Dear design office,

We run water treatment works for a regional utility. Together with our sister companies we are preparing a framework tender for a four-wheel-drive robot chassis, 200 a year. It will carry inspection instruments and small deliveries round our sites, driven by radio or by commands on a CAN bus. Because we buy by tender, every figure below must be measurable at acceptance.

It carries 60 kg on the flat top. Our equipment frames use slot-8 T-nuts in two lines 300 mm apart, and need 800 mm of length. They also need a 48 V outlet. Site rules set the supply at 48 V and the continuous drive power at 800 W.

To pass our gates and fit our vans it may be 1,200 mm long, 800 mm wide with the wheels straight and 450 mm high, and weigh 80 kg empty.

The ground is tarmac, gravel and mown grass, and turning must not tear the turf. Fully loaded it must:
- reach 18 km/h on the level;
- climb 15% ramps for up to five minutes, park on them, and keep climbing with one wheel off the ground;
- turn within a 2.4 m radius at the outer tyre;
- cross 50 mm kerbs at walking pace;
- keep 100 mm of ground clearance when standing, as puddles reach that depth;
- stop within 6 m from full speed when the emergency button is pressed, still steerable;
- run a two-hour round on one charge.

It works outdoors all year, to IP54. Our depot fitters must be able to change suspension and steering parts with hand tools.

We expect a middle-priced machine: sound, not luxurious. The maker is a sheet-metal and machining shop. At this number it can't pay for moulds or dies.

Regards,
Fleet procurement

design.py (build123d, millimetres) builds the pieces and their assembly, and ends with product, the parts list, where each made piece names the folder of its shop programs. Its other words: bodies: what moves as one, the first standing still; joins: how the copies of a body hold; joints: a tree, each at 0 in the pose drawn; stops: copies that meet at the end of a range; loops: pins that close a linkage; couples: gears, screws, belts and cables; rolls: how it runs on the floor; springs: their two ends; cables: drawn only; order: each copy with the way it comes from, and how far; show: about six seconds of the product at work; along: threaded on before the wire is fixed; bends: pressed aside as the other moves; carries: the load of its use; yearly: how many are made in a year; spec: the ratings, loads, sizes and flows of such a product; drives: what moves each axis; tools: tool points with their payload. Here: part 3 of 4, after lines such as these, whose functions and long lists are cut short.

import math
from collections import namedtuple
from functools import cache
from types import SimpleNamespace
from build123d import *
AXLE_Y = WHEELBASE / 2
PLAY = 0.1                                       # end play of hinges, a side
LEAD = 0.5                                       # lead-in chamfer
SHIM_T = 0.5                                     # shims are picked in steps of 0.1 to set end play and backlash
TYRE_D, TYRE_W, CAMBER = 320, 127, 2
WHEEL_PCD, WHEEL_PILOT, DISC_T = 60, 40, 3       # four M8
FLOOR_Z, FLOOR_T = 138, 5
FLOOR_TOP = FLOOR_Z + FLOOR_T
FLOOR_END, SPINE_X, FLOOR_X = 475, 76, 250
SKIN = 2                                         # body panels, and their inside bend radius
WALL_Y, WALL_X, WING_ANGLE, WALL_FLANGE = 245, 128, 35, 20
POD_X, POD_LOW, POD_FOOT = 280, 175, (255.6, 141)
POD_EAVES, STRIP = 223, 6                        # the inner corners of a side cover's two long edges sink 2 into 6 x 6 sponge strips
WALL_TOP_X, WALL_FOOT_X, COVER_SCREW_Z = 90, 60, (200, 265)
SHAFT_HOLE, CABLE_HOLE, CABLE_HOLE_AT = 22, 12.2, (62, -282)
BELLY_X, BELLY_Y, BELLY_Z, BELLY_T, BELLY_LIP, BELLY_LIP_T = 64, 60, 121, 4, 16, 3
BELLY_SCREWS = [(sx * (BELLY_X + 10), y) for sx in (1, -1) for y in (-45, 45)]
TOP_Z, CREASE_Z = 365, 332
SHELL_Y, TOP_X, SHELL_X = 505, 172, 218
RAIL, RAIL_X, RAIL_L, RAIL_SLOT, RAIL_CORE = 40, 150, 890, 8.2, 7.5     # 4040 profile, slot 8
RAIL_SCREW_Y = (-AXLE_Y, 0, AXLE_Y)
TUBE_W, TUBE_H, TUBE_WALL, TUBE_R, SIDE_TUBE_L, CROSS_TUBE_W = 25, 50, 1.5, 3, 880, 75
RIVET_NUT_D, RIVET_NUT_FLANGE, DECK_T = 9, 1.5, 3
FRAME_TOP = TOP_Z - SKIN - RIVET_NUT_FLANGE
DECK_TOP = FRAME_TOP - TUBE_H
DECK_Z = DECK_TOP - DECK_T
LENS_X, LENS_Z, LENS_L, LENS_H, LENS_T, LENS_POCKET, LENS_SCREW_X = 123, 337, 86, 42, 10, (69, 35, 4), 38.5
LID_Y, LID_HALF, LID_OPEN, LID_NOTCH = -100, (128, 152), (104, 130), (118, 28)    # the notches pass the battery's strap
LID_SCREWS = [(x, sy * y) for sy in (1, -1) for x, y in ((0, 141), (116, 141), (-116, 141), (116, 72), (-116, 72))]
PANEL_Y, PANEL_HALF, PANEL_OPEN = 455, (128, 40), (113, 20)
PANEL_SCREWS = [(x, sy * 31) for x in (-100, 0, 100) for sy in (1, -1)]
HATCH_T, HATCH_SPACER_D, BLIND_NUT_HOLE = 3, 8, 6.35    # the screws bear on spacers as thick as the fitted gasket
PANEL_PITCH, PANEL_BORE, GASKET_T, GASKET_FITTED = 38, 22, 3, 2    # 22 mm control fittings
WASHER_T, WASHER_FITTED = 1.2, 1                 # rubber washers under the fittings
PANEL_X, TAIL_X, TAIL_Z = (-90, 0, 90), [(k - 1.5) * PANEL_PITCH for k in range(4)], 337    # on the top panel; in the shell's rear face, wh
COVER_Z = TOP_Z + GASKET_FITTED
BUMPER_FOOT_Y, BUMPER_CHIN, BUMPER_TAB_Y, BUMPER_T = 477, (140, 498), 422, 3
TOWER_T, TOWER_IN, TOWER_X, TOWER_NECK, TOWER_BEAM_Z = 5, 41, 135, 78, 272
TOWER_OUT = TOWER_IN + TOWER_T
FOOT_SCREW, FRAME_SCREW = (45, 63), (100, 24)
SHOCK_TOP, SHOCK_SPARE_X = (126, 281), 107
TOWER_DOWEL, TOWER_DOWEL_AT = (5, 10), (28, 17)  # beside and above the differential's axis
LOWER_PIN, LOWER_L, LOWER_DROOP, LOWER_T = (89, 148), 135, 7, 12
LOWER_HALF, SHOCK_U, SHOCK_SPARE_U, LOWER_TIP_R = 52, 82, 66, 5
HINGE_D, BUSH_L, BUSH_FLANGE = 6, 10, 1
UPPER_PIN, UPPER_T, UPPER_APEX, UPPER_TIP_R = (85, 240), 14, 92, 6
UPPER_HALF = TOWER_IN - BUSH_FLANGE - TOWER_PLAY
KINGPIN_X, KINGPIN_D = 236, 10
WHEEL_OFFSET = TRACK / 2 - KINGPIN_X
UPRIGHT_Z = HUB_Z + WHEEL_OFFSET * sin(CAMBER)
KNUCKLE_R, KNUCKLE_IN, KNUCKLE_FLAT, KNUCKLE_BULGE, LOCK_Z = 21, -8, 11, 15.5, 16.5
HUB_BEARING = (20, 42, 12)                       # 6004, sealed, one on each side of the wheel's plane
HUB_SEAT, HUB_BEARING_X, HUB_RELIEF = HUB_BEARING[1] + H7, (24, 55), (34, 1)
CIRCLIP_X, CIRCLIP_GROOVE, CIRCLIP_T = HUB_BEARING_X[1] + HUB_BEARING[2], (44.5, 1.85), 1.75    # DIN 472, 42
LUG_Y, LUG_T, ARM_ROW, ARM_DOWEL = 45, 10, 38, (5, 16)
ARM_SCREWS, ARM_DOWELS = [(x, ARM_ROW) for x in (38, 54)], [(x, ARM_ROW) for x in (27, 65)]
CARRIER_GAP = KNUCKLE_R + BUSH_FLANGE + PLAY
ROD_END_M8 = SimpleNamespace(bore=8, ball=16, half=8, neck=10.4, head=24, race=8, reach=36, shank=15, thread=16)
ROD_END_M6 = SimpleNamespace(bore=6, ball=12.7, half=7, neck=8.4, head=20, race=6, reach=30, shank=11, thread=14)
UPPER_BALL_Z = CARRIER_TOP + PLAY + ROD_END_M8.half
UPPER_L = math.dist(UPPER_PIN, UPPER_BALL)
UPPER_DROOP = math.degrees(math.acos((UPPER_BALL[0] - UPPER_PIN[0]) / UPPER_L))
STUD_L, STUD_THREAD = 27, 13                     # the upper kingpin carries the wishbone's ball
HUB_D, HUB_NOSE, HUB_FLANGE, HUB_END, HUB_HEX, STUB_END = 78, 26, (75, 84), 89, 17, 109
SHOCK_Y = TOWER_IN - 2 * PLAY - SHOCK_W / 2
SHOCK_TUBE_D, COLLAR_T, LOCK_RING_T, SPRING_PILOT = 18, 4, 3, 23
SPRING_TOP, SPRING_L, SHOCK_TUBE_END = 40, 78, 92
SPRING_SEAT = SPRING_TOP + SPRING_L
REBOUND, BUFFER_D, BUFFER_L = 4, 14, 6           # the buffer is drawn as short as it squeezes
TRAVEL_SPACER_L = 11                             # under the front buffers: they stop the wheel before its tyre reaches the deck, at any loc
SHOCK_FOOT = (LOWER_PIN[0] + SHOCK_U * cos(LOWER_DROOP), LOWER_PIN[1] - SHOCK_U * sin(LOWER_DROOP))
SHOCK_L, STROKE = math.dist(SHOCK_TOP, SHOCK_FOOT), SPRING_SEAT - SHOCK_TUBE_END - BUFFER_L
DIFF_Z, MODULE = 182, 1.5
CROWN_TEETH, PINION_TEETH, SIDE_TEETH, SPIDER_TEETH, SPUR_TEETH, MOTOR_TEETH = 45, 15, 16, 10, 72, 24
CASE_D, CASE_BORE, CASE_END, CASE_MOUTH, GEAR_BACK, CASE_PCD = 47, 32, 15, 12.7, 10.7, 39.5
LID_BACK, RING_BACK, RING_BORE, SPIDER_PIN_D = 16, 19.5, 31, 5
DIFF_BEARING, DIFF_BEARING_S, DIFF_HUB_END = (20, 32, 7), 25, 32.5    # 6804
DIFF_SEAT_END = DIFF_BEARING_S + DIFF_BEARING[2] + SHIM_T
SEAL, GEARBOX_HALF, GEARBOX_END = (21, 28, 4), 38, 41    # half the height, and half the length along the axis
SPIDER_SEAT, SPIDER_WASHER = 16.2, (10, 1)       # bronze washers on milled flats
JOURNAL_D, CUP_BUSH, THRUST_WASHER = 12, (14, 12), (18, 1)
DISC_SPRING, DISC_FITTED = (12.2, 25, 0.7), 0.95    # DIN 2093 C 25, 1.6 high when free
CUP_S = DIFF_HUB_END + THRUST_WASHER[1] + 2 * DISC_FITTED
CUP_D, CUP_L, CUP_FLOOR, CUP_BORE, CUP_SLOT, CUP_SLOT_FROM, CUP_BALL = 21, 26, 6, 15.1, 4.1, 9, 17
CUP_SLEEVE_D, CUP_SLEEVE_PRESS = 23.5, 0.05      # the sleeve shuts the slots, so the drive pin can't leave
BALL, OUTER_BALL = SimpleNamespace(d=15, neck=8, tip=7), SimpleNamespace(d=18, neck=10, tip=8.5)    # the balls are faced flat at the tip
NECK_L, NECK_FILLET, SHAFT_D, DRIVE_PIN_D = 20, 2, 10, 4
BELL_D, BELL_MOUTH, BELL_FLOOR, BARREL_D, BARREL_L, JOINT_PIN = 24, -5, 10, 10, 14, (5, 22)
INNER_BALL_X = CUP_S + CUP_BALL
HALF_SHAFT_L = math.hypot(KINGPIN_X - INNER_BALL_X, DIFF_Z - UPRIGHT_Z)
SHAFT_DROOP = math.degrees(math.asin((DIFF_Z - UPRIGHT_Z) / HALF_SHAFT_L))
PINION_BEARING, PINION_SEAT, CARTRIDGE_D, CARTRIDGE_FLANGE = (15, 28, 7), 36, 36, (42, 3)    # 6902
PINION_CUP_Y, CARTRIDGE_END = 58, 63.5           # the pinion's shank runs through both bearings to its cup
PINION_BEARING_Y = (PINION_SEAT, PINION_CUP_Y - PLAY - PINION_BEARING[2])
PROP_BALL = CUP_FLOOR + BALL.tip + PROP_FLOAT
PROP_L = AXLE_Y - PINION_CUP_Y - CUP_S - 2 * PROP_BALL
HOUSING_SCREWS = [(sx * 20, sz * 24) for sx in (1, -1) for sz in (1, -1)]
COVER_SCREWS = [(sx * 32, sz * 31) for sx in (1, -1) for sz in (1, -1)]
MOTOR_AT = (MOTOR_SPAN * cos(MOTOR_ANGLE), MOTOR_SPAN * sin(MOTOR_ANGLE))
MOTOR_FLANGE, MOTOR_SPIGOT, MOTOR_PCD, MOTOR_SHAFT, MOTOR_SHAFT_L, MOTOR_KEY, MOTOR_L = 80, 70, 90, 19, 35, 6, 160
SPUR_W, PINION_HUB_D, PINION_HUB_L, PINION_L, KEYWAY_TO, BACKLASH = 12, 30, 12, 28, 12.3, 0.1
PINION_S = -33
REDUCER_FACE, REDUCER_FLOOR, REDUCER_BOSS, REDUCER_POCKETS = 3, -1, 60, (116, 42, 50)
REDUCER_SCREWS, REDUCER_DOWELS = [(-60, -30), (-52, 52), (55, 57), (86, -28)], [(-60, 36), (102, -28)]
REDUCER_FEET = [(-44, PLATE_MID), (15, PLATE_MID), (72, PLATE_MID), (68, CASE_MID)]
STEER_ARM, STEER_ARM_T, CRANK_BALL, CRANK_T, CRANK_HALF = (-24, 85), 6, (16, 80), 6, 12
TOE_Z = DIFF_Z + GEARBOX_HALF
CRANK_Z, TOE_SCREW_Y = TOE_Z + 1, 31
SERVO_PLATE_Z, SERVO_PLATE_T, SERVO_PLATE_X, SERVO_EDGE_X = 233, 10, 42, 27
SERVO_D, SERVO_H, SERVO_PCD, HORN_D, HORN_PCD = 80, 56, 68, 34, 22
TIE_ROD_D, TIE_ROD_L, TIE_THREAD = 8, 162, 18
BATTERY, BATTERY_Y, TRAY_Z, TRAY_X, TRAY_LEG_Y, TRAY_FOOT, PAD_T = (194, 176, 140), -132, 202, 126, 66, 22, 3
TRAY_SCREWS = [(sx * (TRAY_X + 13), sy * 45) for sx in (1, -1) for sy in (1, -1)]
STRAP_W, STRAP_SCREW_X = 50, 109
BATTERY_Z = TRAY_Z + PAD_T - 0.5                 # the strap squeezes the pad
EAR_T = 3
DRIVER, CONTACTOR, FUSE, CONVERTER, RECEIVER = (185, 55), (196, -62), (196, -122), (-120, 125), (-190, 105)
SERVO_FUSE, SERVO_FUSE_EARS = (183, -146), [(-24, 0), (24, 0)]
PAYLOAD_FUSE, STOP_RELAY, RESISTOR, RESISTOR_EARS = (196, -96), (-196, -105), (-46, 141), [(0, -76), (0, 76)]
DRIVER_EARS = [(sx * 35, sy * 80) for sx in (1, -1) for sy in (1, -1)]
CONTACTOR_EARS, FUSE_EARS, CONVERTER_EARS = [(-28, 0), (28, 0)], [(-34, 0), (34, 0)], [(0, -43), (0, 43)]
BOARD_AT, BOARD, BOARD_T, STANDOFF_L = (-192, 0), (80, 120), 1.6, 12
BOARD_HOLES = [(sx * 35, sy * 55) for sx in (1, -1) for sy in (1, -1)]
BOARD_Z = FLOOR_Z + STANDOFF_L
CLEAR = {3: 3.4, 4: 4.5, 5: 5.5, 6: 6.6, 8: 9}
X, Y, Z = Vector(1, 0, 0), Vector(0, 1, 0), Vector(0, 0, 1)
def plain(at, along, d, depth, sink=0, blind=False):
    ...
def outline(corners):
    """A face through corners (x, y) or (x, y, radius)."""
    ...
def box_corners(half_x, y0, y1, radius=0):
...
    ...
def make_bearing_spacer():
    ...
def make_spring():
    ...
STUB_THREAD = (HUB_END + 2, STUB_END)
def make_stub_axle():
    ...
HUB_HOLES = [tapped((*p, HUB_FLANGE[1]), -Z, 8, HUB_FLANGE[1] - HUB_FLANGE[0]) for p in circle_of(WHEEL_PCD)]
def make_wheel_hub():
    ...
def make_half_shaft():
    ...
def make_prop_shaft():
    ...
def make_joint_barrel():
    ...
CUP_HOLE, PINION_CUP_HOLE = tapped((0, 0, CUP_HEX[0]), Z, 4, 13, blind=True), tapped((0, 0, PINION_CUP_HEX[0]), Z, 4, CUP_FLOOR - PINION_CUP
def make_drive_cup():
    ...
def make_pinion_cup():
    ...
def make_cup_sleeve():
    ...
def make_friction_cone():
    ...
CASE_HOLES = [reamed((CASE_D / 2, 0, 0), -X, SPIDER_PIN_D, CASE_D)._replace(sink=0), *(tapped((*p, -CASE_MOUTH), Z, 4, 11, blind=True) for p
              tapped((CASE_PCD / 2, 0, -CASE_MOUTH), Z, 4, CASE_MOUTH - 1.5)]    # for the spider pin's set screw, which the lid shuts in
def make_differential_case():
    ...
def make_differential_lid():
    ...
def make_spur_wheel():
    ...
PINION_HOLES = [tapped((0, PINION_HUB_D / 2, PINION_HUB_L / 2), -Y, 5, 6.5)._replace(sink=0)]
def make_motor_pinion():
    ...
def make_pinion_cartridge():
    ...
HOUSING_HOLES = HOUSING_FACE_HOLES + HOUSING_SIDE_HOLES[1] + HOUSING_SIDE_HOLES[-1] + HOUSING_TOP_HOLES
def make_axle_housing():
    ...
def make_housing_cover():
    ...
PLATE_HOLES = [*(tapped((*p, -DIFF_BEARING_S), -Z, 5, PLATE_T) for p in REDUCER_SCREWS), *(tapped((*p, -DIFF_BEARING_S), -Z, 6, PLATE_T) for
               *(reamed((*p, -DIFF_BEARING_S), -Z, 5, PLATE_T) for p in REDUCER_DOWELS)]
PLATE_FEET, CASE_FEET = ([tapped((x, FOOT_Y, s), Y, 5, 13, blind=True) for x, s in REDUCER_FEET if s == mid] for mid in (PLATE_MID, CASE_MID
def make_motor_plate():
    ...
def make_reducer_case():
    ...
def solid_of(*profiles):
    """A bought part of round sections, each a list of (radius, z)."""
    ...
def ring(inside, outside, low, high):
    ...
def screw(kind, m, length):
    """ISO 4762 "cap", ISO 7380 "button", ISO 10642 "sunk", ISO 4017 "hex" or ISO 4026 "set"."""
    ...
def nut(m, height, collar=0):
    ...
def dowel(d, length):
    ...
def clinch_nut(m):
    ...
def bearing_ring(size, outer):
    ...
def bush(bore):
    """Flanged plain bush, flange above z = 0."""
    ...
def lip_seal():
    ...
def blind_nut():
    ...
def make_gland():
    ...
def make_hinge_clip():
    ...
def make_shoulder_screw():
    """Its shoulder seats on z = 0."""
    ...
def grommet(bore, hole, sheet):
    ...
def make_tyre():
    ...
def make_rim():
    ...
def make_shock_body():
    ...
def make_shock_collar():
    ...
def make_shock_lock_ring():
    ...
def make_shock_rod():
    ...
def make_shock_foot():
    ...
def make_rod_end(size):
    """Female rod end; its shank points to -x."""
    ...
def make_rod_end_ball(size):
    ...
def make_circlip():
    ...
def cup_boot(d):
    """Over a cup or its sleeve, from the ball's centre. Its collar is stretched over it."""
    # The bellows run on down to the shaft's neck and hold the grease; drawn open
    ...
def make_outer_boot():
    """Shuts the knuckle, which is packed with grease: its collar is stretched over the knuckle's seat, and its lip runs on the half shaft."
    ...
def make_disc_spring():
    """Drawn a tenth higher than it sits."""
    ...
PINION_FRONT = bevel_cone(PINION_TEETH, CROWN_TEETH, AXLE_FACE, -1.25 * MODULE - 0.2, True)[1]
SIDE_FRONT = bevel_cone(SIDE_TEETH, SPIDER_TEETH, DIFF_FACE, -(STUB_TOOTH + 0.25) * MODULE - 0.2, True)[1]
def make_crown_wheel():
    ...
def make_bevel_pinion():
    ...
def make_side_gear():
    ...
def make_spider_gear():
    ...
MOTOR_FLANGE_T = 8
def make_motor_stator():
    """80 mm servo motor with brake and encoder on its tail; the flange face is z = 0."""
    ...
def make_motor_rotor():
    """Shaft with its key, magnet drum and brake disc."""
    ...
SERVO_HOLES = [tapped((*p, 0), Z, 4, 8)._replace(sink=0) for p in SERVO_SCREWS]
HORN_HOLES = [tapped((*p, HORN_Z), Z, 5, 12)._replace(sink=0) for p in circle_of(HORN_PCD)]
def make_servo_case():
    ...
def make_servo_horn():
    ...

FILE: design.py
def make_battery():
    x, y, z = BATTERY
    with BuildPart() as battery:
        prism(outline(box_corners(x / 2, -y / 2, y / 2, 6)), 0, z)
        fillet(battery.edges().group_by(Axis.Z)[-1], 3)
        prism(outline(shifted(box_corners(26, -1, 10, 1), 12, y / 2)), z - 60, z - 40)    # power socket
        prism(outline(shifted(box_corners(10, -1, 10, 1), 70, y / 2)), z - 23, z - 7)     # charge socket
        for s in (1, -1):    # finger grips
            prism(outline(shifted(box_corners(12, -24, 24, 5), s * x / 2, 0)), z - 40, z - 15, mode=Mode.SUBTRACT)
    return battery.part


def boxed(half_x, half_y, height, ears, terminals):
    """A bought box on a foot plate with screw holes; terminals (x, y, half x, half y) stand 8 above its top."""
    foot_x, foot_y = (max(half, *(abs(p[k]) + 6 for p in ears)) for k, half in enumerate((half_x, half_y)))
    with BuildPart() as unit:
        prism(outline(box_corners(foot_x, -foot_y, foot_y, 4)), 0, EAR_T)
        prism(outline(box_corners(half_x, -half_y, half_y, 4)), EAR_T, height)
        for x, y, a, b in terminals:
            prism(outline(shifted(box_corners(a, -b, b), x, y)), height, height + 8)
        drill(plain((*p, 0), Z, CLEAR[4], EAR_T) for p in ears)
    return unit.part


DRIVER_H, CONTACTOR_H, FUSE_H, CONVERTER_H, RECEIVER_H, RELAY_H, RESISTOR_H = 40, 48, 22, 30, 14, 60, 30


def make_receiver():
    with BuildPart() as receiver:
        prism(outline(box_corners(22, -14, 14, 3)), 0, RECEIVER_H)
    return receiver.part


FITTING_L, FITTING_THREAD = 28, 12


def panel_fitting(head):
    """A 22 mm fitting on the panel's face at z = 0, with this head."""
    with BuildPart() as fitting:
        turned(step(20, -FITTING_L, -FITTING_THREAD) + step(PANEL_BORE, -FITTING_THREAD, 0) + head)
    return fitting.part


# ------------------------------------------------------------------------------------------------ where everything sits
def on(point, z, x=None):
    return Plane(point, x_dir=x, z_dir=z).location


def spot(place, *point):
    return (place * Pos(*point)).position


def way(place, direction):
    return spot(place, direction) - place.position


def each(places, *inner):
    return [place * one for place in places for one in inner]


def pattern(points, z, facing=Z):
    return [on((*p, z), facing) for p in points]


HERE, FLIP, ORIGIN = Location(), Rot(180, 0, 0), (0, 0, 0)
ENDS = [HERE, Rot(0, 0, 180)]                    # the rear half repeats the front
AXLES = each(ENDS, Pos(0, -AXLE_Y, 0))
CORNERS, HANDS = ["FL", "FR", "RR", "RL"], [1, -1, 1, -1]
HALVES = each(AXLES, *ENDS)                      # x outboard

LOWERS = each(HALVES, Pos(LOWER_PIN[0], 0, LOWER_PIN[1]) * Rot(0, LOWER_DROOP, 0))
UPPERS = each(HALVES, Pos(UPPER_PIN[0], 0, UPPER_PIN[1]) * Rot(0, UPPER_DROOP, 0))
UPRIGHTS = each(HALVES, Pos(KINGPIN_X, 0, UPRIGHT_Z) * Rot(0, CAMBER, 0))
KNUCKLES = [at * (HERE if hand > 0 else FLIP) for at, hand in zip(UPRIGHTS, HANDS)]
SPINDLES = each(UPRIGHTS, on(ORIGIN, X, Y))
SHAFTS = each(UPRIGHTS, Rot(0, SHAFT_DROOP - CAMBER, 0) * on(ORIGIN, -X, Z))
SHOCK_LEAN = math.degrees(math.asin((SHOCK_FOOT[0] - SHOCK_TOP[0]) / SHOCK_L))
SHOCKS = each(HALVES, *(Pos(SHOCK_TOP[0], sy * SHOCK_Y, SHOCK_TOP[1]) * Rot(0, -SHOCK_LEAN, 0) for sy in (1, -1)))
SHOCK_MOUNTS = each(HALVES, *(on((SHOCK_TOP[0], sy * (TOWER_IN - 2 * SLOT_HALF), SHOCK_TOP[1]), Y * sy) for sy in (1, -1)))
REDUCER = on((0, 0, DIFF_Z), -Y, X)
AXLE_DIFFS = each(AXLES, on((0, 0, DIFF_Z), X, Y))
DIFFS = [*AXLE_DIFFS, REDUCER]
DIFF_SIDES = each(DIFFS, HERE, FLIP)
SPIDERS = each(DIFFS, *(on(ORIGIN, X * s, Z) for s in (1, -1)))
PINIONS = each(AXLES, on((0, 0, DIFF_Z), Y, X))
PROPS = each(ENDS, on((0, -CUP_S - PROP_BALL, DIFF_Z), -Y, X))
MOTOR = REDUCER * Pos(*MOTOR_AT, -GEARBOX_END)
MOTOR_PHASE = Rot(0, 0, 180 / MOTOR_TEETH)
MOTOR_PINION = REDUCER * Pos(*MOTOR_AT, PINION_S) * MOTOR_PHASE
SERVO = AXLES[0] * Pos(0, 0, SERVO_PLATE_Z + SERVO_PLATE_T)
TIE_OUTER = [at * Pos(STEER_ARM[0], hand * STEER_ARM[1], LUG_T / 2 + STEER_ARM_T + ROD_END_M6.half) for at, hand in zip(UPRIGHTS, HANDS)]
TIE_INNER = [axle * Pos(sx * CRANK_BALL[0], CRANK_BALL[1], z - ROD_END_M6.half) for axle, z in zip(AXLES, (CRANK_Z, TOE_Z)) for sx in (1, -1)]
TIE_WAYS = [(b.position - a.position).normalized() for a, b in zip(TIE_INNER, TIE_OUTER)]
TIE_BALLS = [ball for pair in zip(TIE_INNER, TIE_OUTER) for ball in pair]
TIE_ENDS = [on(ball.position, Z - TIE_WAYS[k // 2] * TIE_WAYS[k // 2].Z, TIE_WAYS[k // 2] * (1 if k % 2 else -1)) for k, ball in enumerate(TIE_BALLS)]
LENSES = each(ENDS, *(on((sx * LENS_X, SKIN - SHELL_Y, LENS_Z), Y, X) for sx in (1, -1)))
LID_PLACE, PANEL_PLACE, BATTERY_PLACE = Pos(0, LID_Y, 0), Pos(0, PANEL_Y, 0), Pos(0, BATTERY_Y, 0)
HATCH_SCREWS = shifted(LID_SCREWS, 0, LID_Y) + shifted(PANEL_SCREWS, 0, PANEL_Y)
RAIL_SCREWS = [(sx * RAIL_X, y) for sx in (1, -1) for y in RAIL_SCREW_Y]
COVER_SPOTS = [(sy * COVER_SCREW_Y, z) for sy in (1, -1) for z in COVER_SCREW_Z]
STRAP_SCREWS = [(sx * STRAP_SCREW_X, BATTERY_Y) for sx in (1, -1)]
HINGE_PINS = {"Lower hinge pin": each(LOWERS, on(ORIGIN, Y, Z)), "Carrier pin": each(LOWERS, on((LOWER_L, 0, 0), Y, Z)), "Upper hinge pin": each(UPPERS, on(ORIGIN, Y, -Z))}
CLIPS = {"Lower hinge pin": ("Lower hinge clip", INNER_PRONG), "Carrier pin": ("Carrier clip", OUTER_PRONG), "Upper hinge pin": ("Upper hinge clip", UPPER_GRIP)}
PANEL_FITTINGS = {name: Pos(x, PANEL_Y, COVER_Z + HATCH_T) for name, x in zip(("Antenna", "CAN socket", "Payload socket"), PANEL_X)}
TAIL_FITTINGS = {name: on((x, SHELL_Y, TAIL_Z), Y) for name, x in zip(("Stop button", "Charge gauge", "Key switch", "Charge socket"), TAIL_X)}
FITTINGS = PANEL_FITTINGS | TAIL_FITTINGS

AT = {
    # floor, frame and body
    "Floor plate": [HERE], "Belly tray": [HERE], "Deck": [HERE], "Shell": [HERE],
    "End wall": ENDS, "Side cover": ENDS, "Nose panel": ENDS, "Bumper": ENDS,
    "Side tube": [Pos(sx * RAIL_X, 0, FRAME_TOP - TUBE_H / 2) * Rot(0, 0, 90) for sx in (1, -1)],
    "Cross tube": each(AXLES, Pos(0, 0, DECK_TOP + TUBE_W / 2)),
    "Payload rail": [Pos(sx * RAIL_X, 0, TOP_Z + RAIL / 2) * Rot(0, 0, 90) for sx in (1, -1)],
    "Rivet nut": pattern(RAIL_SCREWS, FRAME_TOP),
    "Rail screw": pattern(RAIL_SCREWS, TOP_Z + RAIL / 2 + RAIL_CORE),
    "Frame screw": each(AXLES, *pattern(FRAME_SCREWS, DECK_TOP + TUBE_WALL)),
    "Belly screw": pattern(BELLY_SCREWS, FLOOR_Z - BELLY_LIP_T, -Z),
    "Floor bolt": each(ENDS, *pattern(NOSE_FOOT_SCREWS + OUTER_FOOT_SCREWS, FLOOR_Z - BUMPER_T, -Z), *pattern(INNER_FOOT_SCREWS, FLOOR_Z, -Z)),
    "Wall screw": each(ENDS, *pattern(WALL_FOOT_SCREWS, FLOOR_Z, -Z)),
    "Deck screw": each(ENDS, *pattern(WALL_TOP_SCREWS + NOSE_TOP_SCREWS, DECK_TOP)),
    "Side cover screw": each(ENDS, *(on((POD_X, *p), X) for p in COVER_SPOTS)),
    "Wall nut": each(ENDS, *pattern(WALL_FOOT_SCREWS, FLOOR_TOP + SKIN), *pattern(WALL_TOP_SCREWS, DECK_Z - SKIN, -Z),
                     *(on((sx * (POD_X - 2 * SKIN), -COVER_SCREW_Y, z), -X * sx) for sx in (1, -1) for z in COVER_SCREW_Z)),
    "Nose top nut": each(ENDS, *pattern(NOSE_TOP_SCREWS, DECK_Z - SKIN, -Z)),
    "Nose foot nut": each(ENDS, *pattern(NOSE_FOOT_SCREWS, FLOOR_TOP + SKIN)),
    "Shaft grommet": each(ENDS, on((0, -WALL_Y, DIFF_Z), Y)),
    "Cable gland": pattern(both_sides([CABLE_HOLE_AT]), DECK_Z, -Z), "Gland nut": pattern(both_sides([CABLE_HOLE_AT]), DECK_TOP),
    "Eaves seal": ENDS, "Sill seal": ENDS,
    "Service lid": [LID_PLACE * Pos(0, 0, COVER_Z)], "Lid gasket": [LID_PLACE * Pos(0, 0, TOP_Z)],
    "Control panel": [PANEL_PLACE * Pos(0, 0, COVER_Z)], "Panel gasket": [PANEL_PLACE * Pos(0, 0, TOP_Z)],
    "Hatch nut": pattern(HATCH_SCREWS, TOP_Z - SKIN, -Z), "Hatch spacer": pattern(HATCH_SCREWS, TOP_Z), "Hatch screw": pattern(HATCH_SCREWS, COVER_Z + HATCH_T),
    "Light lens": LENSES, "Light board": each(LENSES, Pos(0, 0, LENS_T + BOARD_T) * FLIP),
    "Light screw": each(LENSES, *(Pos(sx * LENS_SCREW_X, 0, LENS_T + BOARD_T) for sx in (1, -1))),
    # battery and electrics
    "Battery tray": [BATTERY_PLACE], "Battery strap": [BATTERY_PLACE],
    "Battery pad": [BATTERY_PLACE * Pos(0, 0, TRAY_Z)], "Battery": [BATTERY_PLACE * Pos(0, 0, BATTERY_Z)],
    "Tray washer": pattern(shifted(TRAY_SCREWS, 0, BATTERY_Y), FLOOR_TOP + SKIN), "Tray screw": pattern(shifted(TRAY_SCREWS, 0, BATTERY_Y), FLOOR_TOP + SKIN + 1),
    "Strap nut": pattern(STRAP_SCREWS, TRAY_Z - SKIN, -Z), "Strap screw": pattern(STRAP_SCREWS, TRAY_Z + SKIN),
    **{name: [Pos(*at, FLOOR_TOP)] for name, (at, _) in UNITS.items()}, "Receiver": [Pos(*RECEIVER, FLOOR_TOP)],
    "Unit screw": pattern(GEAR_SCREWS, FLOOR_TOP + EAR_T),
    "Controller board": [Pos(*BOARD_AT, BOARD_Z)],
    "Standoff": pattern(shifted(BOARD_HOLES, *BOARD_AT), FLOOR_Z), "Board screw": pattern(shifted(BOARD_HOLES, *BOARD_AT), BOARD_Z + BOARD_T),
    **{name: [at * Pos(0, 0, WASHER_FITTED)] for name, at in FITTINGS.items()}, "Fitting washer": list(FITTINGS.values()),
    "Fitting nut": each(PANEL_FITTINGS.values(), Pos(0, 0, -HATCH_T) * FLIP) + each(TAIL_FITTINGS.values(), Pos(0, 0, -SKIN) * FLIP),
    # motor and reducer
    "Motor plate": [REDUCER], "Reducer case": [REDUCER], "Spur wheel": [REDUCER * FLIP],
    "Motor stator": [MOTOR], "Motor rotor": [MOTOR * MOTOR_PHASE], "Motor pinion": [MOTOR_PINION],
    "Pinion set screw": [MOTOR_PINION * on((0, MOTOR_SHAFT / 2 + 6, PINION_HUB_L / 2), Y)],
    "Motor screw": each([MOTOR], *pattern(circle_of(MOTOR_PCD), -MOTOR_FLANGE_T, -Z)),
    "Reducer screw": each([REDUCER], *pattern(REDUCER_SCREWS, REDUCER_FACE)),
    "Reducer dowel": each([REDUCER], *pattern(REDUCER_DOWELS, -DIFF_BEARING_S - 10)),
    "Reducer foot screw": pattern([(x, -s) for x, s in REDUCER_FEET], FLOOR_Z, -Z),
    # differentials and axle drives
    "Differential case": DIFFS, "Differential lid": each(DIFFS, FLIP), "Crown wheel": each(AXLE_DIFFS, FLIP),
    "Differential screw": each(DIFFS, *pattern(circle_of(CASE_PCD), -RING_BACK, -Z)),
    "Side gear": DIFF_SIDES, "Friction cone": DIFF_SIDES,
    "Spider gear": each(SPIDERS, Rot(0, 0, 180 / SPIDER_TEETH)), "Spider washer": each(SPIDERS, Pos(0, 0, SPIDER_SEAT - SPIDER_WASHER[1])),
    "Spider pin": each(DIFFS, on((-22.5, 0, 0), X)), "Spider pin screw": each(DIFFS, on((CASE_PCD / 2, 0, -SPIDER_PIN_D / 2 - 10), -Z)),
    "Side gear screw": each(DIFF_SIDES, on((0, 0, SIDE_FRONT), -Z)),
    "Drive cup": each(DIFF_SIDES, Pos(0, 0, CUP_S)), "Cup sleeve": each(DIFF_SIDES[:4], Pos(0, 0, CUP_S)), "Pinion cup": each(PINIONS, Pos(0, 0, PINION_CUP_Y)),
    "Cup bush": each(DIFF_SIDES, Pos(0, 0, DIFF_HUB_END - CUP_BUSH[1])), "Thrust washer": each(DIFF_SIDES, Pos(0, 0, DIFF_HUB_END)),
    "Disc spring": each(DIFF_SIDES, *(on((0, 0, CUP_S - DISC_FITTED), Z * s) for s in (-1, 1))),
    "Differential shim": each(DIFF_SIDES, Pos(0, 0, DIFF_SEAT_END - SHIM_T)), "Pinion shim": each(PINIONS, Pos(0, 0, PINION_SEAT - SHIM_T)),
    "Differential bearing inner": each(DIFF_SIDES, Pos(0, 0, DIFF_BEARING_S)), "Differential bearing outer": each(DIFF_SIDES, Pos(0, 0, DIFF_BEARING_S)),
    "Lip seal": each(DIFF_SIDES, Pos(0, 0, GEARBOX_END - SEAL[2])), "Pinion seal": each(PINIONS, Pos(0, 0, CARTRIDGE_END - LEAD - SEAL[2])),
    "Axle housing": AXLE_DIFFS, "Housing cover": AXLE_DIFFS,
    "Cover screw": each(AXLE_DIFFS, *pattern(COVER_SCREWS, -GEARBOX_END, -Z)),
    "Pinion cartridge": PINIONS, "Bevel pinion": PINIONS, "Bevel pinion screw": each(PINIONS, on((0, 0, PINION_FRONT), -Z)),
    "Pinion bearing inner": each(PINIONS, *(Pos(0, 0, y) for y in PINION_BEARING_Y)), "Pinion bearing outer": each(PINIONS, *(Pos(0, 0, y) for y in PINION_BEARING_Y)),
    "Prop boot": each(DIFF_SIDES[4:], Pos(0, 0, CUP_S + CUP_BALL)) + each(PINIONS, Pos(0, 0, PINION_CUP_Y + CUP_BALL)),
    "Prop shaft": PROPS, "Prop shaft pin": each(PROPS, *(on((-10, 0, z), X) for z in (0, PROP_L))),
    # towers and steering
    "Inner tower": AXLES, "Outer tower": each(AXLES, ENDS[1]),
    "Tower nut": each(HALVES, *pattern(both_sides([FRAME_SCREW]), DECK_Z - TOWER_T, -Z), *pattern(both_sides([FOOT_SCREW]), FLOOR_TOP + TOWER_T)),
    "Tower screw": each(AXLES, *(on((x, sy * TOWER_OUT, DIFF_Z + z), Y * sy) for sy in (-1, 1) for x, z in HOUSING_SCREWS)),
    "Tower dowel": each(AXLES, *(on((x, sy * (TOWER_OUT - TOWER_DOWEL[1]), DIFF_Z + z), Y * sy) for sy in (-1, 1) for x, z in both_sides([TOWER_DOWEL_AT]))),
    "Servo plate": [AXLES[0] * Pos(0, 0, SERVO_PLATE_Z)], "Servo case": [SERVO], "Servo horn": [SERVO],
    "Servo plate screw": each(AXLES[:1], *(on((sx * SERVO_EDGE_X, sy * TOWER_OUT, SERVO_EDGE_Z), Y * sy) for sy in (-1, 1) for sx in (1, -1))),
    "Servo screw": each(AXLES[:1], *pattern(SERVO_SCREWS, SERVO_PLATE_Z, -Z)),
    "Steering crank": [AXLES[0] * Pos(0, 0, CRANK_Z)], "Crank screw": each(AXLES[:1], *pattern(circle_of(HORN_PCD), CRANK_Z, -Z)),
    "Toe plate": [AXLES[1] * Pos(0, 0, TOE_Z)], "Toe plate screw": each(AXLES[1:], *pattern([(0, sy * TOE_SCREW_Y) for sy in (1, -1)], TOE_Z + CRANK_T)),
    "Tie rod": [on((a.position + b.position) / 2, along) for a, b, along in zip(TIE_INNER, TIE_OUTER, TIE_WAYS)],
    "Tie rod end": TIE_ENDS, "Tie rod ball": TIE_BALLS, "Tie rod nut": each(TIE_ENDS, on((-ROD_END_M6.reach, 0, 0), -X)),
    "Inner ball screw": each(TIE_INNER, Pos(0, 0, ROD_END_M6.half + CRANK_T)), "Inner ball nut": each(TIE_INNER, Pos(0, 0, -ROD_END_M6.half) * FLIP),
    "Outer ball screw": each(TIE_OUTER, Pos(0, 0, ROD_END_M6.half)), "Outer ball nut": each(TIE_OUTER, Pos(0, 0, -ROD_END_M6.half - STEER_ARM_T) * FLIP),
    "Steering arm": [at * Pos(0, 0, (LUG_T + STEER_ARM_T) / 2) * (HERE if hand > 0 else FLIP) for at, hand in zip(UPRIGHTS, HANDS)],
    # wishbones and shocks
    "Lower arm": LOWERS, "Upper arm": UPPERS,
    "Lower arm bush": each(LOWERS, *(on((u, sy * v, 0), -Y * sy) for u, v in ((0, INNER_FORK), (LOWER_L, OUTER_FORK)) for sy in (1, -1))),
    "Upper arm bush": each(UPPERS, *(on((0, sy * UPPER_HALF, 0), Y * sy) for sy in (1, -1))),
    **HINGE_PINS, **{clip: each(HINGE_PINS[pin], *(on((0, 0, s * (grip + PLAY)), Z * s, X) for s in (1, -1))) for pin, (clip, grip) in CLIPS.items()},
    "Hinge spacer": HINGE_PINS["Lower hinge pin"],
    "Camber rod": each(UPPERS, on((UPPER_APEX + 44, 0, 0), X)),
    "Camber nut": each(UPPERS, on((UPPER_APEX, 0, 0), X), on((UPPER_L - ROD_END_M8.reach, 0, 0), -X)),
    "Upper rod end": each(UPPERS, Pos(UPPER_L, 0, 0)), "Upper ball": each(UPRIGHTS, Pos(0, 0, UPPER_BALL_Z)),
    "Shock body": SHOCKS, "Shock rod": SHOCKS, "Shock foot": SHOCKS, "Spring": each(SHOCKS, Pos(0, 0, -SPRING_SEAT)),
    "Shock collar": each(SHOCKS, Pos(0, 0, -SPRING_TOP)), "Shock lock ring": each(SHOCKS, Pos(0, 0, COLLAR_T - SPRING_TOP)),
    "Travel spacer": each(SHOCKS[:4], Pos(0, 0, -SPRING_SEAT)), "Shock buffer": [at * Pos(0, 0, TRAVEL_SPACER_L * (n < 4) - SPRING_SEAT) for n, at in enumerate(SHOCKS)],
    "Shock sleeve": SHOCK_MOUNTS, "Shock bolt": each(SHOCK_MOUNTS, Pos(0, 0, -SLEEVE_FLANGE) * FLIP),
    "Shock screw": each(LOWERS, *(on((SHOCK_U, sy * (SHOCK_Y - SLOT_HALF), 0), Y * sy) for sy in (1, -1))),
    # uprights and wheels
    "Hub carrier": UPRIGHTS, "Knuckle": KNUCKLES,
    "Kingpin bush": each(UPRIGHTS, *(on((0, 0, sz * CARRIER_GAP), -Z * sz) for sz in (1, -1))),
    "Kingpin": UPRIGHTS, "Lower kingpin": each(UPRIGHTS, FLIP), "Kingpin nut": each(UPRIGHTS, Pos(0, 0, UPPER_BALL_Z + ROD_END_M8.half)),
    "Kingpin lock screw": each(KNUCKLES, *(on((0, -KNUCKLE_FLAT, sz * LOCK_Z), -Y) for sz in (1, -1))),
    "Steering arm dowel": [at * Pos(x, hand * y, -LUG_T / 2) for at, hand in zip(UPRIGHTS, HANDS) for x, y in ARM_DOWELS],
    "Steering arm screw": [at * Pos(x, hand * y, LUG_T / 2 + STEER_ARM_T) for at, hand in zip(UPRIGHTS, HANDS) for x, y in ARM_SCREWS],
    "Half shaft": SHAFTS, "Drive pin": each(SHAFTS, on((0, -10, HALF_SHAFT_L), Y)),
    "Joint barrel": each(UPRIGHTS, on(ORIGIN, Y, Z)), "Joint pin": each(UPRIGHTS, Pos(0, 0, -JOINT_PIN[1] / 2)),
    "Inner boot": each(HALVES, on((INNER_BALL_X, 0, DIFF_Z), X)), "Outer boot": UPRIGHTS,
    "Stub axle": SPINDLES, "Wheel hub": SPINDLES,
    "Hub bearing inner": each(SPINDLES, *(Pos(0, 0, x) for x in HUB_BEARING_X)), "Hub bearing outer": each(SPINDLES, *(Pos(0, 0, x) for x in HUB_BEARING_X)),
    "Bearing spacer": each(SPINDLES, Pos(0, 0, HUB_BEARING_X[0] + HUB_BEARING[2])), "Circlip": each(SPINDLES, Pos(0, 0, CIRCLIP_X + 0.05)),
    "Hub washer": each(SPINDLES, Pos(0, 0, HUB_END)), "Hub nut": each(SPINDLES, Pos(0, 0, HUB_END + 2.5)),
    "Rim": each(SPINDLES, Pos(0, 0, WHEEL_OFFSET)), "Tyre": each(SPINDLES, Pos(0, 0, WHEEL_OFFSET)),
    "Wheel bolt": each(SPINDLES, *pattern(circle_of(WHEEL_PCD), HUB_FLANGE[1] + DISC_T)),
}


def copies(name, piece):
    return [place * piece for place in AT[name]]


if __name__ == "__main__":
    assembly = Compound(children=[
        *copies("Floor plate", make_floor_plate()),  # Floor plate
        *copies("Belly tray", make_belly_tray()),  # Belly tray
        *copies("Deck", make_deck()),  # Deck
        *copies("Shell", make_shell()),  # Shell
        *copies("End wall", make_end_wall()),  # End wall
        *copies("Side cover", make_side_cover()),  # Side cover
        *copies("Nose panel", make_nose_panel()),  # Nose panel
        *copies("Bumper", make_bumper()),  # Bumper
        *copies("Side tube", make_side_tube()),  # Side tube
        *copies("Cross tube", make_cross_tube()),  # Cross tube
        *copies("Payload rail", make_payload_rail()),  # Payload rail
        *copies("Rivet nut", solid_of(ring(6.6, 13, 0, RIVET_NUT_FLANGE), ring(6.6, RIVET_NUT_D, -5, 0), ring(6, RIVET_NUT_D, -16, -5), ring(0, RIVET_NUT_D, -18, -16))),  # Rivet nut
        *copies("Rail screw", screw("sunk", 6, 45)),  # Rail screw
        *copies("Frame screw", screw("cap", 6, 16)),  # Frame screw
        *copies("Belly screw", screw("button", 4, 8)),  # Belly screw
        *copies("Floor bolt", screw("button", 6, 20)),  # Floor bolt
        *copies("Wall screw", screw("button", 5, 10)),  # Wall screw
        *copies("Deck screw", screw("button", 5, 8)),  # Deck screw
        *copies("Side cover screw", screw("button", 5, 8)),  # Side cover screw
        *copies("Wall nut", clinch_nut(5)),  # Wall nut
        *copies("Nose top nut", clinch_nut(5)),  # Nose top nut
        *copies("Nose foot nut", clinch_nut(6)),  # Nose foot nut
        *copies("Shaft grommet", grommet(BALL.d + 0.1, SHAFT_HOLE, SKIN)),  # Shaft grommet
        *copies("Cable gland", make_gland()),  # Cable gland
        *copies("Gland nut", nut(12, 5)),  # Gland nut
        *copies("Eaves seal", sponge_strip(SHELL_X, CREASE_Z)),  # Eaves seal
        *copies("Sill seal", sponge_strip(FLOOR_X, FLOOR_Z + STRIP)),  # Sill seal
        *copies("Service lid", make_service_lid()),  # Service lid
        *copies("Lid gasket", make_lid_gasket()),  # Lid gasket
        *copies("Control panel", make_control_panel()),  # Control panel
        *copies("Panel gasket", make_panel_gasket()),  # Panel gasket
        *copies("Hatch nut", blind_nut()),  # Hatch nut
        *copies("Hatch spacer", solid_of(ring(4.3, HATCH_SPACER_D, 0, GASKET_FITTED))),  # Hatch spacer
        *copies("Hatch screw", screw("button", 4, 12)),  # Hatch screw
        *copies("Light lens", make_light_lens()),  # Light lens
        *copies("Light board", make_light_board()),  # Light board
        *copies("Light screw", solid_of(ring(0, 2.9, -9.5, 0), ring(0, 5.5, 0, 2.4))),  # Light screw
        *copies("Battery tray", make_battery_tray()),  # Battery tray
        *copies("Battery strap", make_battery_strap()),  # Battery strap
        *copies("Battery pad", make_battery_pad()),  # Battery pad
        *copies("Battery", make_battery()),  # Battery
        *copies("Tray washer", solid_of(ring(5.3, 10, 0, 1))),  # Tray washer
        *copies("Tray screw", screw("button", 5, 8)),  # Tray screw
        *copies("Strap nut", clinch_nut(5)),  # Strap nut
        *copies("Strap screw", screw("button", 5, 8)),  # Strap screw
        *copies("Motor driver", boxed(48, 72, DRIVER_H, DRIVER_EARS, [(0, -55, 40, 8), (0, 55, 40, 5)])),  # Motor driver
        *copies("Contactor", boxed(20, 20, CONTACTOR_H, CONTACTOR_EARS, [(-10, 0, 5, 5), (10, 0, 5, 5), (0, 13, 4, 3)])),  # Contactor
        *copies("Fuse holder", boxed(26, 12, FUSE_H, FUSE_EARS, [(-16, 0, 5, 5), (0, 0, 3, 3), (16, 0, 5, 5)])),  # Fuse holder
        *copies("Servo fuse", boxed(17, 9, FUSE_H, SERVO_FUSE_EARS, [(-9, 0, 5, 5), (9, 0, 5, 5)])),  # Servo fuse
        *copies("Payload fuse", boxed(17, 9, FUSE_H, SERVO_FUSE_EARS, [(-9, 0, 5, 7), (9, 0, 5, 5)])),  # Payload fuse
        *copies("Stop relay", boxed(20, 22, RELAY_H, CONTACTOR_EARS, [(0, -14, 16, 4), (0, 14, 16, 4)])),  # Stop relay
        *copies("Brake resistor", boxed(30, 68, RESISTOR_H, RESISTOR_EARS, [(0, 55, 8, 5)])),  # Brake resistor
        *copies("Converter", boxed(37, 35, CONVERTER_H, CONVERTER_EARS, [(0, 0, 25, 9)])),  # Converter
        *copies("Receiver", make_receiver()),  # Receiver
        *copies("Unit screw", screw("cap", 4, 8)),  # Unit screw
        *copies("Controller board", make_controller_board()),  # Controller board
        *copies("Standoff", solid_of(ring(3, 4.2, 0, STANDOFF_L))),  # Standoff
        *copies("Board screw", screw("button", 3, 6)),  # Board screw
        *copies("Antenna", panel_fitting([(15, 0), (15, 8), (7, 12), (5, 30)])),  # Antenna
        *copies("CAN socket", panel_fitting(step(28, 0, 3) + step(21, 3, 14, end=1))),  # CAN socket
        *copies("Payload socket", panel_fitting(step(28, 0, 3) + step(24, 3, 14, end=1))),  # Payload socket
        *copies("Stop button", panel_fitting(step(29, 0, 10) + step(20, 10, 18) + [(18, 18), (18, 25), (14, 29), (7, 31)])),  # Stop button
        *copies("Charge gauge", panel_fitting(step(29, 0, 8, end=1.5))),  # Charge gauge
        *copies("Key switch", panel_fitting(step(29, 0, 5, end=1) + step(17, 5, 12, end=1))),  # Key switch
        *copies("Charge socket", panel_fitting(step(28, 0, 3) + step(24, 3, 16, end=1))),  # Charge socket
        *copies("Fitting washer", solid_of(ring(PANEL_BORE, 28, 0, WASHER_T))),  # Fitting washer
        *copies("Fitting nut", solid_of(ring(PANEL_BORE, 28, 0, 4))),  # Fitting nut
        *copies("Motor plate", make_motor_plate()),  # Motor plate
        *copies("Reducer case", make_reducer_case()),  # Reducer case
        *copies("Spur wheel", make_spur_wheel()),  # Spur wheel
        *copies("Motor stator", make_motor_stator()),  # Motor stator
        *copies("Motor rotor", make_motor_rotor()),  # Motor rotor
        *copies("Motor pinion", make_motor_pinion()),  # Motor pinion
        *copies("Pinion set screw", screw("set", 5, 6)),  # Pinion set screw
        *copies("Motor screw", screw("cap", 6, 20)),  # Motor screw
        *copies("Reducer screw", screw("cap", 5, 40)),  # Reducer screw
        *copies("Reducer dowel", dowel(5, 20)),  # Reducer dowel
        *copies("Reducer foot screw", screw("sunk", 5, 16)),  # Reducer foot screw
        *copies("Differential case", make_differential_case()),  # Differential case
        *copies("Differential lid", make_differential_lid()),  # Differential lid
        *copies("Crown wheel", make_crown_wheel()),  # Crown wheel
        *copies("Differential screw", screw("cap", 4, 16)),  # Differential screw
        *copies("Side gear", make_side_gear()),  # Side gear
        *copies("Friction cone", make_friction_cone()),  # Friction cone
        *copies("Spider gear", make_spider_gear()),  # Spider gear

        *copies("Spider washer", solid_of(ring(SPIDER_PIN_D + 0.1, SPIDER_WASHER[0], 0, SPIDER_WASHER[1]))),  # Spider washer
        *copies("Spider pin", dowel(SPIDER_PIN_D, 45)),  # Spider pin
        *copies("Spider pin screw", screw("set", 4, 10)),  # Spider pin screw
        *copies("Side gear screw", screw("sunk", 4, 16)),  # Side gear screw
        *copies("Drive cup", make_drive_cup()),  # Drive cup
        *copies("Cup sleeve", make_cup_sleeve()),  # Cup sleeve
        *copies("Pinion cup", make_pinion_cup()),  # Pinion cup
        *copies("Cup bush", solid_of(ring(JOURNAL_D + 0.05, CUP_BUSH[0], 0, CUP_BUSH[1]))),  # Cup bush
        *copies("Thrust washer", solid_of(ring(JOURNAL_D + 0.1, THRUST_WASHER[0], 0, THRUST_WASHER[1]))),  # Thrust washer
        *copies("Disc spring", make_disc_spring()),  # Disc spring
        *copies("Differential shim", solid_of(ring(SEAL[1], DIFF_BEARING[1] - 0.1, 0, SHIM_T))),  # Differential shim
        *copies("Pinion shim", solid_of(ring(PINION_BEARING[0] + 0.1, 19, 0, SHIM_T))),  # Pinion shim
        *copies("Differential bearing inner", bearing_ring(DIFF_BEARING, False)),  # Differential bearing inner
        *copies("Differential bearing outer", bearing_ring(DIFF_BEARING, True)),  # Differential bearing outer
        *copies("Lip seal", lip_seal()),  # Lip seal
        *copies("Pinion seal", lip_seal()),  # Pinion seal
        *copies("Axle housing", make_axle_housing()),  # Axle housing
        *copies("Housing cover", make_housing_cover()),  # Housing cover
        *copies("Cover screw", screw("cap", 4, 16)),  # Cover screw
        *copies("Pinion cartridge", make_pinion_cartridge()),  # Pinion cartridge
        *copies("Bevel pinion", make_bevel_pinion()),  # Bevel pinion
        *copies("Bevel pinion screw", screw("sunk", 4, 35)),  # Bevel pinion screw
        *copies("Pinion bearing inner", bearing_ring(PINION_BEARING, False)),  # Pinion bearing inner
        *copies("Pinion bearing outer", bearing_ring(PINION_BEARING, True)),  # Pinion bearing outer
        *copies("Prop shaft", make_prop_shaft()),  # Prop shaft
        *copies("Prop shaft pin", dowel(DRIVE_PIN_D, 20)),  # Prop shaft pin
        *copies("Prop boot", cup_boot(CUP_D)),  # Prop boot
        *copies("Inner tower", make_inner_tower()),  # Inner tower
        *copies("Outer tower", make_outer_tower()),  # Outer tower
        *copies("Tower nut", clinch_nut(6)),  # Tower nut
        *copies("Tower screw", screw("cap", 5, 12)),  # Tower screw
        *copies("Tower dowel", dowel(*TOWER_DOWEL)),  # Tower dowel
        *copies("Servo plate", make_servo_plate()),  # Servo plate
        *copies("Servo case", make_servo_case()),  # Servo case
        *copies("Servo horn", make_servo_horn()),  # Servo horn
        *copies("Servo plate screw", screw("cap", 5, 12)),  # Servo plate screw
        *copies("Servo screw", screw("sunk", 4, 16)),  # Servo screw
        *copies("Steering crank", make_steering_crank()),  # Steering crank
        *copies("Crank screw", screw("sunk", 5, 16)),  # Crank screw
        *copies("Toe plate", make_toe_plate()),  # Toe plate
        *copies("Toe plate screw", screw("sunk", 6, 16)),  # Toe plate screw
        *copies("Tie rod", make_tie_rod()),  # Tie rod
        *copies("Tie rod end", make_rod_end(ROD_END_M6)),  # Tie rod end
        *copies("Tie rod ball", make_rod_end_ball(ROD_END_M6)),  # Tie rod ball
        *copies("Tie rod nut", nut(6, 3)),  # Tie rod nut
        *copies("Inner ball screw", screw("cap", 6, 30)),  # Inner ball screw
        *copies("Inner ball nut", nut(6, 5.2, 7)),  # Inner ball nut
        *copies("Outer ball screw", screw("cap", 6, 30)),  # Outer ball screw
        *copies("Outer ball nut", nut(6, 5.2, 7)),  # Outer ball nut
        *copies("Steering arm", make_steering_arm()),  # Steering arm
        *copies("Lower arm", make_lower_arm()),  # Lower arm
        *copies("Upper arm", make_upper_arm()),  # Upper arm
        *copies("Lower arm bush", bush(HINGE_D)),  # Lower arm bush
        *copies("Upper arm bush", bush(HINGE_D)),  # Upper arm bush
        *copies("Lower hinge pin", make_lower_hinge_pin()),  # Lower hinge pin
        *copies("Hinge spacer", make_hinge_spacer()),  # Hinge spacer
        *copies("Carrier pin", make_carrier_pin()),  # Carrier pin
        *copies("Upper hinge pin", make_upper_hinge_pin()),  # Upper hinge pin
        *copies("Lower hinge clip", make_hinge_clip()),  # Lower hinge clip
        *copies("Carrier clip", make_hinge_clip()),  # Carrier clip
        *copies("Upper hinge clip", make_hinge_clip()),  # Upper hinge clip
        *copies("Camber rod", solid_of(ring(0, 8, -60, 0))),  # Camber rod
        *copies("Camber nut", nut(8, 6.8)),  # Camber nut
        *copies("Upper rod end", make_rod_end(ROD_END_M8)),  # Upper rod end
        *copies("Upper ball", make_rod_end_ball(ROD_END_M8)),  # Upper ball
        *copies("Shock body", make_shock_body()),  # Shock body
        *copies("Shock rod", make_shock_rod()),  # Shock rod
        *copies("Shock foot", make_shock_foot()),  # Shock foot
        *copies("Shock buffer", solid_of(ring(6, BUFFER_D, 0, BUFFER_L))),  # Shock buffer
        *copies("Travel spacer", solid_of(ring(6.2, BUFFER_D, 0, TRAVEL_SPACER_L))),  # Travel spacer
        *copies("Shock collar", make_shock_collar()),  # Shock collar
        *copies("Shock lock ring", make_shock_lock_ring()),  # Shock lock ring
        *copies("Spring", make_spring()),  # Spring
        *copies("Shock sleeve", make_shock_sleeve()),  # Shock sleeve
        *copies("Shock bolt", screw("hex", 8, 40)),  # Shock bolt
        *copies("Shock screw", make_shoulder_screw()),  # Shock screw
        *copies("Hub carrier", make_hub_carrier()),  # Hub carrier
        *copies("Knuckle", make_knuckle()),  # Knuckle
        *copies("Kingpin bush", bush(KINGPIN_D)),  # Kingpin bush
        *copies("Kingpin", make_kingpin()),  # Kingpin
        *copies("Kingpin nut", nut(8, 6.8, 9.2)),  # Kingpin nut
        *copies("Lower kingpin", make_lower_kingpin()),  # Lower kingpin
        *copies("Kingpin lock screw", screw("cap", 4, 16)),  # Kingpin lock screw
        *copies("Steering arm screw", screw("cap", 6, 16)),  # Steering arm screw
        *copies("Steering arm dowel", dowel(*ARM_DOWEL)),  # Steering arm dowel
        *copies("Half shaft", make_half_shaft()),  # Half shaft
        *copies("Drive pin", dowel(DRIVE_PIN_D, 20)),  # Drive pin
        *copies("Joint barrel", make_joint_barrel()),  # Joint barrel
        *copies("Joint pin", dowel(*JOINT_PIN)),  # Joint pin
        *copies("Inner boot", cup_boot(CUP_SLEEVE_D)),  # Inner boot
        *copies("Outer boot", make_outer_boot()),  # Outer boot
        *copies("Stub axle", make_stub_axle()),  # Stub axle
        *copies("Wheel hub", make_wheel_hub()),  # Wheel hub
        *copies("Hub bearing inner", bearing_ring(HUB_BEARING, False)),  # Hub bearing inner
        *copies("Hub bearing outer", bearing_ring(HUB_BEARING, True)),  # Hub bearing outer
        *copies("Bearing spacer", make_bearing_spacer()),  # Bearing spacer
        *copies("Circlip", make_circlip()),  # Circlip
        *copies("Hub washer", solid_of(ring(13, 24, 0, 2.5))),  # Hub washer
        *copies("Hub nut", nut(12, 10.8, 14.4)),  # Hub nut
        *copies("Rim", make_rim()),  # Rim
        *copies("Tyre", make_tyre()),  # Tyre
        *copies("Wheel bolt", screw("hex", 8, 12)),  # Wheel bolt
    ])


# ------------------------------------------------------------------------------------------------ the product
GREY, BLACK, ANODISED, STEEL, ZINC = "#55575b paint", "#1b1b1d paint", "black anodised", "blackened steel", "zinc steel"
SHEET_ALU, BAR_ALU, MILD, ALLOY, CASED, S355 = "aluminium 5052-H32", "aluminium 6061-T6", "mild steel S235", "alloy steel 42CrMo4", "case-hardening steel 16MnCr5", "structural steel S355"


def made(name, material, finish, tapped_holes=(), more=()):
    listed = threads(tapped_holes) + list(more)
    return {name: {"folder": name.lower().replace(" ", "_"), "material": material, "finish": finish, **({"threads": listed} if listed else {})}}


def bought(name, material, finish, grams, **more):
    return {"bought": name, "material": material, "finish": finish, "grams": grams, **more}


def fitting(name, finish, grams):
    return bought(name, "PA6", finish, grams, threads=[thread(True, PANEL_BORE, ORIGIN, (0, 0, -FITTING_THREAD), 1)])


def rod_end(size):
    return bought(f"rod end M{size.bore} female, wide ball", "steel", STEEL, 4.5 * size.bore, threads=[thread(False, size.bore, (-size.reach, 0, 0), (size.thread - size.reach, 0, 0))])


MOTOR_UNIT = "servo motor 48 V 800 W 3000 rpm, 80 flange, with 12 V 6 Nm holding brake, winding thermistor and 1024 line encoder"
SERVO_UNIT = "steering servo 48 V 100 W with 1:100 strain wave gearing, 30 Nm, 80 across, IP65, CAN, absolute encoder"
SHOCK_UNIT, WHEEL_UNIT = "oil shock absorber, 150 between eyes, 24 stroke", "turf wheel 13x5.00-6 on steel rim, 4 holes on PCD 60"
# Every screw without a lock nut, but those of the hatches and the battery strap, has medium thread locker on it. Screws and the camber rods are class 8.8 or better.
STANDARD = {
    "ISO4762 M4x8": ["Unit screw"], "ISO4762 M4x16": ["Differential screw", "Cover screw", "Kingpin lock screw"],
    "ISO4762 M5x12": ["Tower screw", "Servo plate screw"], "ISO4762 M5x40": ["Reducer screw"],
    "ISO4762 M6x16": ["Frame screw", "Steering arm screw"], "ISO4762 M6x20": ["Motor screw"], "ISO4762 M6x30": ["Inner ball screw", "Outer ball screw"],
    "ISO10642 M6x45": ["Rail screw"], "ISO4017 M8x40": ["Shock bolt"], "ISO4017 M8x12": ["Wheel bolt"],
    "ISO7380 M3x6": ["Board screw"], "ISO7380 M4x8": ["Belly screw"], "ISO7380 M4x12": ["Hatch screw"], "ISO7380 M5x10": ["Wall screw"], "ISO7380 M6x20": ["Floor bolt"],
    "ISO7380 M5x8": ["Deck screw", "Side cover screw", "Tray screw", "Strap screw"], "TAPPING 2.9x9.5": ["Light screw"], "ISO4026 M4x10": ["Spider pin screw"], "ISO4026 M5x6": ["Pinion set screw"],
    "ISO10642 M4x16": ["Side gear screw", "Servo screw"], "ISO10642 M6x16": ["Toe plate screw"], "ISO10642 M4x35": ["Bevel pinion screw"], "ISO10642 M5x16": ["Reducer foot screw", "Crank screw"],
    "ISO4035 M6": ["Tie rod nut"], "ISO4032 M8": ["Camber nut"], "ISO7040 M6": ["Inner ball nut", "Outer ball nut"], "ISO7040 M8": ["Kingpin nut"], "ISO7040 M12": ["Hub nut"], "ISO7089 M5": ["Tray washer"], "ISO7089 M12": ["Hub washer"],
    "GLAND M12": ["Cable gland"], "CLINCH M5": ["Wall nut", "Nose top nut", "Strap nut"], "CLINCH M6": ["Nose foot nut", "Tower nut"], "STANDOFF M3x12": ["Standoff"], "ROD M8x60": ["Camber rod"],
    "ISO2338 4x20": ["Prop shaft pin", "Drive pin"], "ISO2338 5x10": ["Tower dowel"], "ISO2338 5x16": ["Steering arm dowel"], "ISO2338 5x20": ["Reducer dowel"],
    "ISO2338 5x22": ["Joint pin"], "ISO2338 5x45": ["Spider pin"],
    "DIN6799 5": [clip for clip, _ in CLIPS.values()],
    "BEARING 6804": ["Differential bearing inner", "Differential bearing outer"], "BEARING 6902": ["Pinion bearing inner", "Pinion bearing outer"],
    "BEARING 6004": ["Hub bearing inner", "Hub bearing outer"],
}
FINISHES = {"Camber rod": STEEL, "Camber nut": ZINC, "Kingpin nut": STEEL, "Upper hinge clip": STEEL, "Shock bolt": ZINC, "Kingpin lock screw": ZINC}
PIECES = {
    **made("Floor plate", BAR_ALU, "aluminium", FLOOR_HOLES), **made("Belly tray", BAR_ALU, "aluminium"), **made("Deck", SHEET_ALU, GREY),
    **made("Shell", SHEET_ALU, GREY), **made("End wall", SHEET_ALU, GREY), **made("Side cover", SHEET_ALU, GREY), **made("Nose panel", SHEET_ALU, GREY),
    **made("Bumper", S355, GREY), **made("Side tube", MILD, BLACK), **made("Cross tube", MILD, BLACK), **made("Payload rail", "aluminium 6063-T6", "aluminium"),
    **made("Service lid", SHEET_ALU, GREY), **made("Lid gasket", "foam", "black rubber"), **made("Control panel", SHEET_ALU, BLACK), **made("Panel gasket", "foam", "black rubber"),
    **made("Light lens", "PC", "#0c0c10 plastic"), **made("Light board", "FR4", "black plastic"), **made("Controller board", "FR4", "green plastic"),
    **made("Battery tray", SHEET_ALU, "aluminium"), **made("Battery strap", SHEET_ALU, "aluminium"), **made("Battery pad", "rubber EPDM", "black rubber"),
    **made("Motor plate", BAR_ALU, "aluminium", PLATE_HOLES + PLATE_FEET), **made("Reducer case", BAR_ALU, "aluminium", CASE_FEET),
    **made("Spur wheel", CASED, STEEL), **made("Motor pinion", CASED, STEEL, PINION_HOLES),
    **made("Differential case", "steel C45", STEEL, CASE_HOLES), **made("Differential lid", "steel C45", STEEL), **made("Friction cone", "phosphor bronze", "bronze"),
    **made("Drive cup", CASED, STEEL, [CUP_HOLE]), **made("Pinion cup", CASED, STEEL, [PINION_CUP_HOLE]), **made("Cup sleeve", ALLOY, STEEL),
    **made("Axle housing", BAR_ALU, ANODISED, HOUSING_HOLES), **made("Housing cover", BAR_ALU, ANODISED), **made("Pinion cartridge", BAR_ALU, ANODISED),
    **made("Prop shaft", ALLOY, ZINC), **made("Half shaft", CASED, ZINC), **made("Joint barrel", CASED, STEEL),
    **made("Inner tower", S355, BLACK, TOWER_HOLES), **made("Outer tower", S355, BLACK, TOWER_HOLES),
    **{name: piece for pin in HINGE_PINS for name, piece in made(pin, "stainless steel 420", "stainless steel").items()},
    **made("Servo plate", BAR_ALU, ANODISED, SERVO_PLATE_HOLES), **made("Steering crank", MILD, ZINC), **made("Toe plate", MILD, ZINC), **made("Steering arm", MILD, BLACK),
    **made("Tie rod", "stainless steel 303", "stainless steel", more=[thread(True, 6, (0, 0, s * TIE_ROD_L / 2), (0, 0, s * (TIE_ROD_L / 2 - TIE_THREAD))) for s in (1, -1)]),
    **made("Lower arm", "aluminium 7075-T6", ANODISED, LOWER_HOLES), **made("Upper arm", BAR_ALU, ANODISED, UPPER_HOLES),
    **made("Spring", "spring steel", BLACK), **made("Shock sleeve", "stainless steel 303", "stainless steel"),
    **made("Hub carrier", "aluminium 7075-T6", ANODISED), **made("Knuckle", "aluminium 7075-T6", ANODISED, KNUCKLE_HOLES),
    **made("Kingpin", ALLOY, STEEL, KINGPIN_HOLES, [thread(True, 8, *((0, 0, KINGPIN[-1][1] - z) for z in (0, STUD_THREAD)))]), **made("Lower kingpin", ALLOY, STEEL, KINGPIN_HOLES),
    **made("Stub axle", ALLOY, STEEL, more=[thread(True, 12, *((0, 0, z) for z in STUB_THREAD))]), **made("Wheel hub", "steel C45", STEEL, HUB_HOLES), **made("Bearing spacer", "steel C45", STEEL),
    **made("Hinge spacer", BAR_ALU, ANODISED),
    **{name: {"bought": size, **({"finish": FINISHES[name]} if name in FINISHES else {})} for size, names in STANDARD.items() for name in names},
    "Rivet nut": bought("closed-end rivet nut M6, flat head", "steel", ZINC, 6, threads=[thread(False, 6, (0, 0, -5), (0, 0, -16))]),
    "Hatch nut": bought("blind self-clinching nut M4", "steel", ZINC, 1.5, threads=[thread(False, 4, (0, 0, -1), (0, 0, 8))]),
    "Hatch spacer": bought("spacer 4.3x8x2", "aluminium", "aluminium", 0.2),
    "Gland nut": bought("gland lock nut M12x1.5", "PA6", "black plastic", 1, threads=[thread(False, 12, ORIGIN, (0, 0, 5), 1.5)]),
    **{name: bought("self-adhesive EPDM foam seal strip 6x6", "foam", "black rubber", 2) for name in ("Eaves seal", "Sill seal")},
    "Shaft grommet": bought("rubber grommet 15 x 22", "rubber NBR", "black rubber", 2),
    "Battery": bought("lithium-ion battery 48 V 30 Ah, 13S, with protection board, thermistor and fused 15 A charge port", "ABS", "#1f4f8f plastic", 9000),
    "Motor driver": bought("servo motor driver 48 V 25 A, 60 A peak, soft start, brake chopper, quick-stop input, CAN", "aluminium", ANODISED, 750),
    "Brake resistor": bought("brake resistor 2.2 ohm 300 W, aluminium-clad, with thermal switch", "aluminium", "aluminium", 480),
    "Stop relay": bought("safety relay 12 V 2 W, stop category 1, one contact opens at once and one after 3 s, 6 A", "PA6", "#d8b400 plastic", 150),
    "Contactor": bought("DC contactor 48 V 100 A, 12 V 3 W coil", "PA6", "black plastic", 190),
    "Fuse holder": bought("fuse holder with 40 A main fuse and 5 A tap, 58 V", "PA6", "black plastic", 60),
    **{name: bought("two-pole fused terminal block with 7.5 A fuse, 58 V", "PA6", "black plastic", 25) for name in ("Servo fuse", "Payload fuse")},
    "Converter": bought("DC-DC converter 48 V to 12 V 5 A", "aluminium", "aluminium", 280),
    "Receiver": bought("radio receiver 2.4 GHz, SBUS, 5 V", "ABS", "black plastic", 15),
    "Antenna": fitting("stub antenna 2.4 GHz, 22 mm", "black plastic", 25), "CAN socket": fitting("panel socket 4 pole IP67 with cap, 22 mm", "black plastic", 20),
    "Stop button": fitting("latching emergency stop button 10 A, 22 mm", "#c81e1e plastic", 45), "Charge gauge": fitting("battery gauge 48 V, 22 mm", "black plastic", 20),
    "Key switch": fitting("two-pole key switch 60 V 10 A, 22 mm", "chrome", 45), "Charge socket": fitting("charge socket 2 pole 15 A IP67 with cap, 22 mm", "black plastic", 25),
    "Payload socket": fitting("power outlet 3 pole 10 A IP67 with cap, 22 mm", "black plastic", 25),
    "Fitting washer": bought("flat sealing washer 22x28x1.2", "rubber EPDM", "black rubber", 0.3),
    "Fitting nut": bought("ring nut M22x1", "PA6", "black plastic", 2, threads=[thread(False, PANEL_BORE, ORIGIN, (0, 0, 4), 1)]),
    "Motor stator": bought(MOTOR_UNIT, "aluminium", BLACK, 2700), "Motor rotor": bought(MOTOR_UNIT, "steel", "steel", 1100),
    "Servo case": bought(SERVO_UNIT, "aluminium", BLACK, 800, threads=threads(SERVO_HOLES)), "Servo horn": bought(SERVO_UNIT, "steel", "steel", 180, threads=threads(HORN_HOLES)),
    "Crown wheel": bought("bevel ring gear module 1.5, 45 teeth, hardened", "steel", "steel", 150), "Bevel pinion": bought("bevel pinion shaft module 1.5, 15 teeth, hardened", "steel", "steel", 45),
    "Side gear": bought("differential side gear module 1.5, 16 teeth, hardened, hub ground to 15 h6", "steel", "steel", 18), "Spider gear": bought("differential spider gear module 1.5, 10 teeth, hardened", "steel", "steel", 6),
    "Spider washer": bought("thrust washer 5x10x1", "bronze", "bronze", 0.5), "Cup bush": bought("sintered bronze bush 12x14x12", "bronze", "bronze", 3.5),
    "Thrust washer": bought("hardened support washer 12x18x1", "steel", "steel", 1), "Disc spring": bought("disc spring DIN 2093 C 25x12.2x0.7", "spring steel", STEEL, 2, flexible=True),
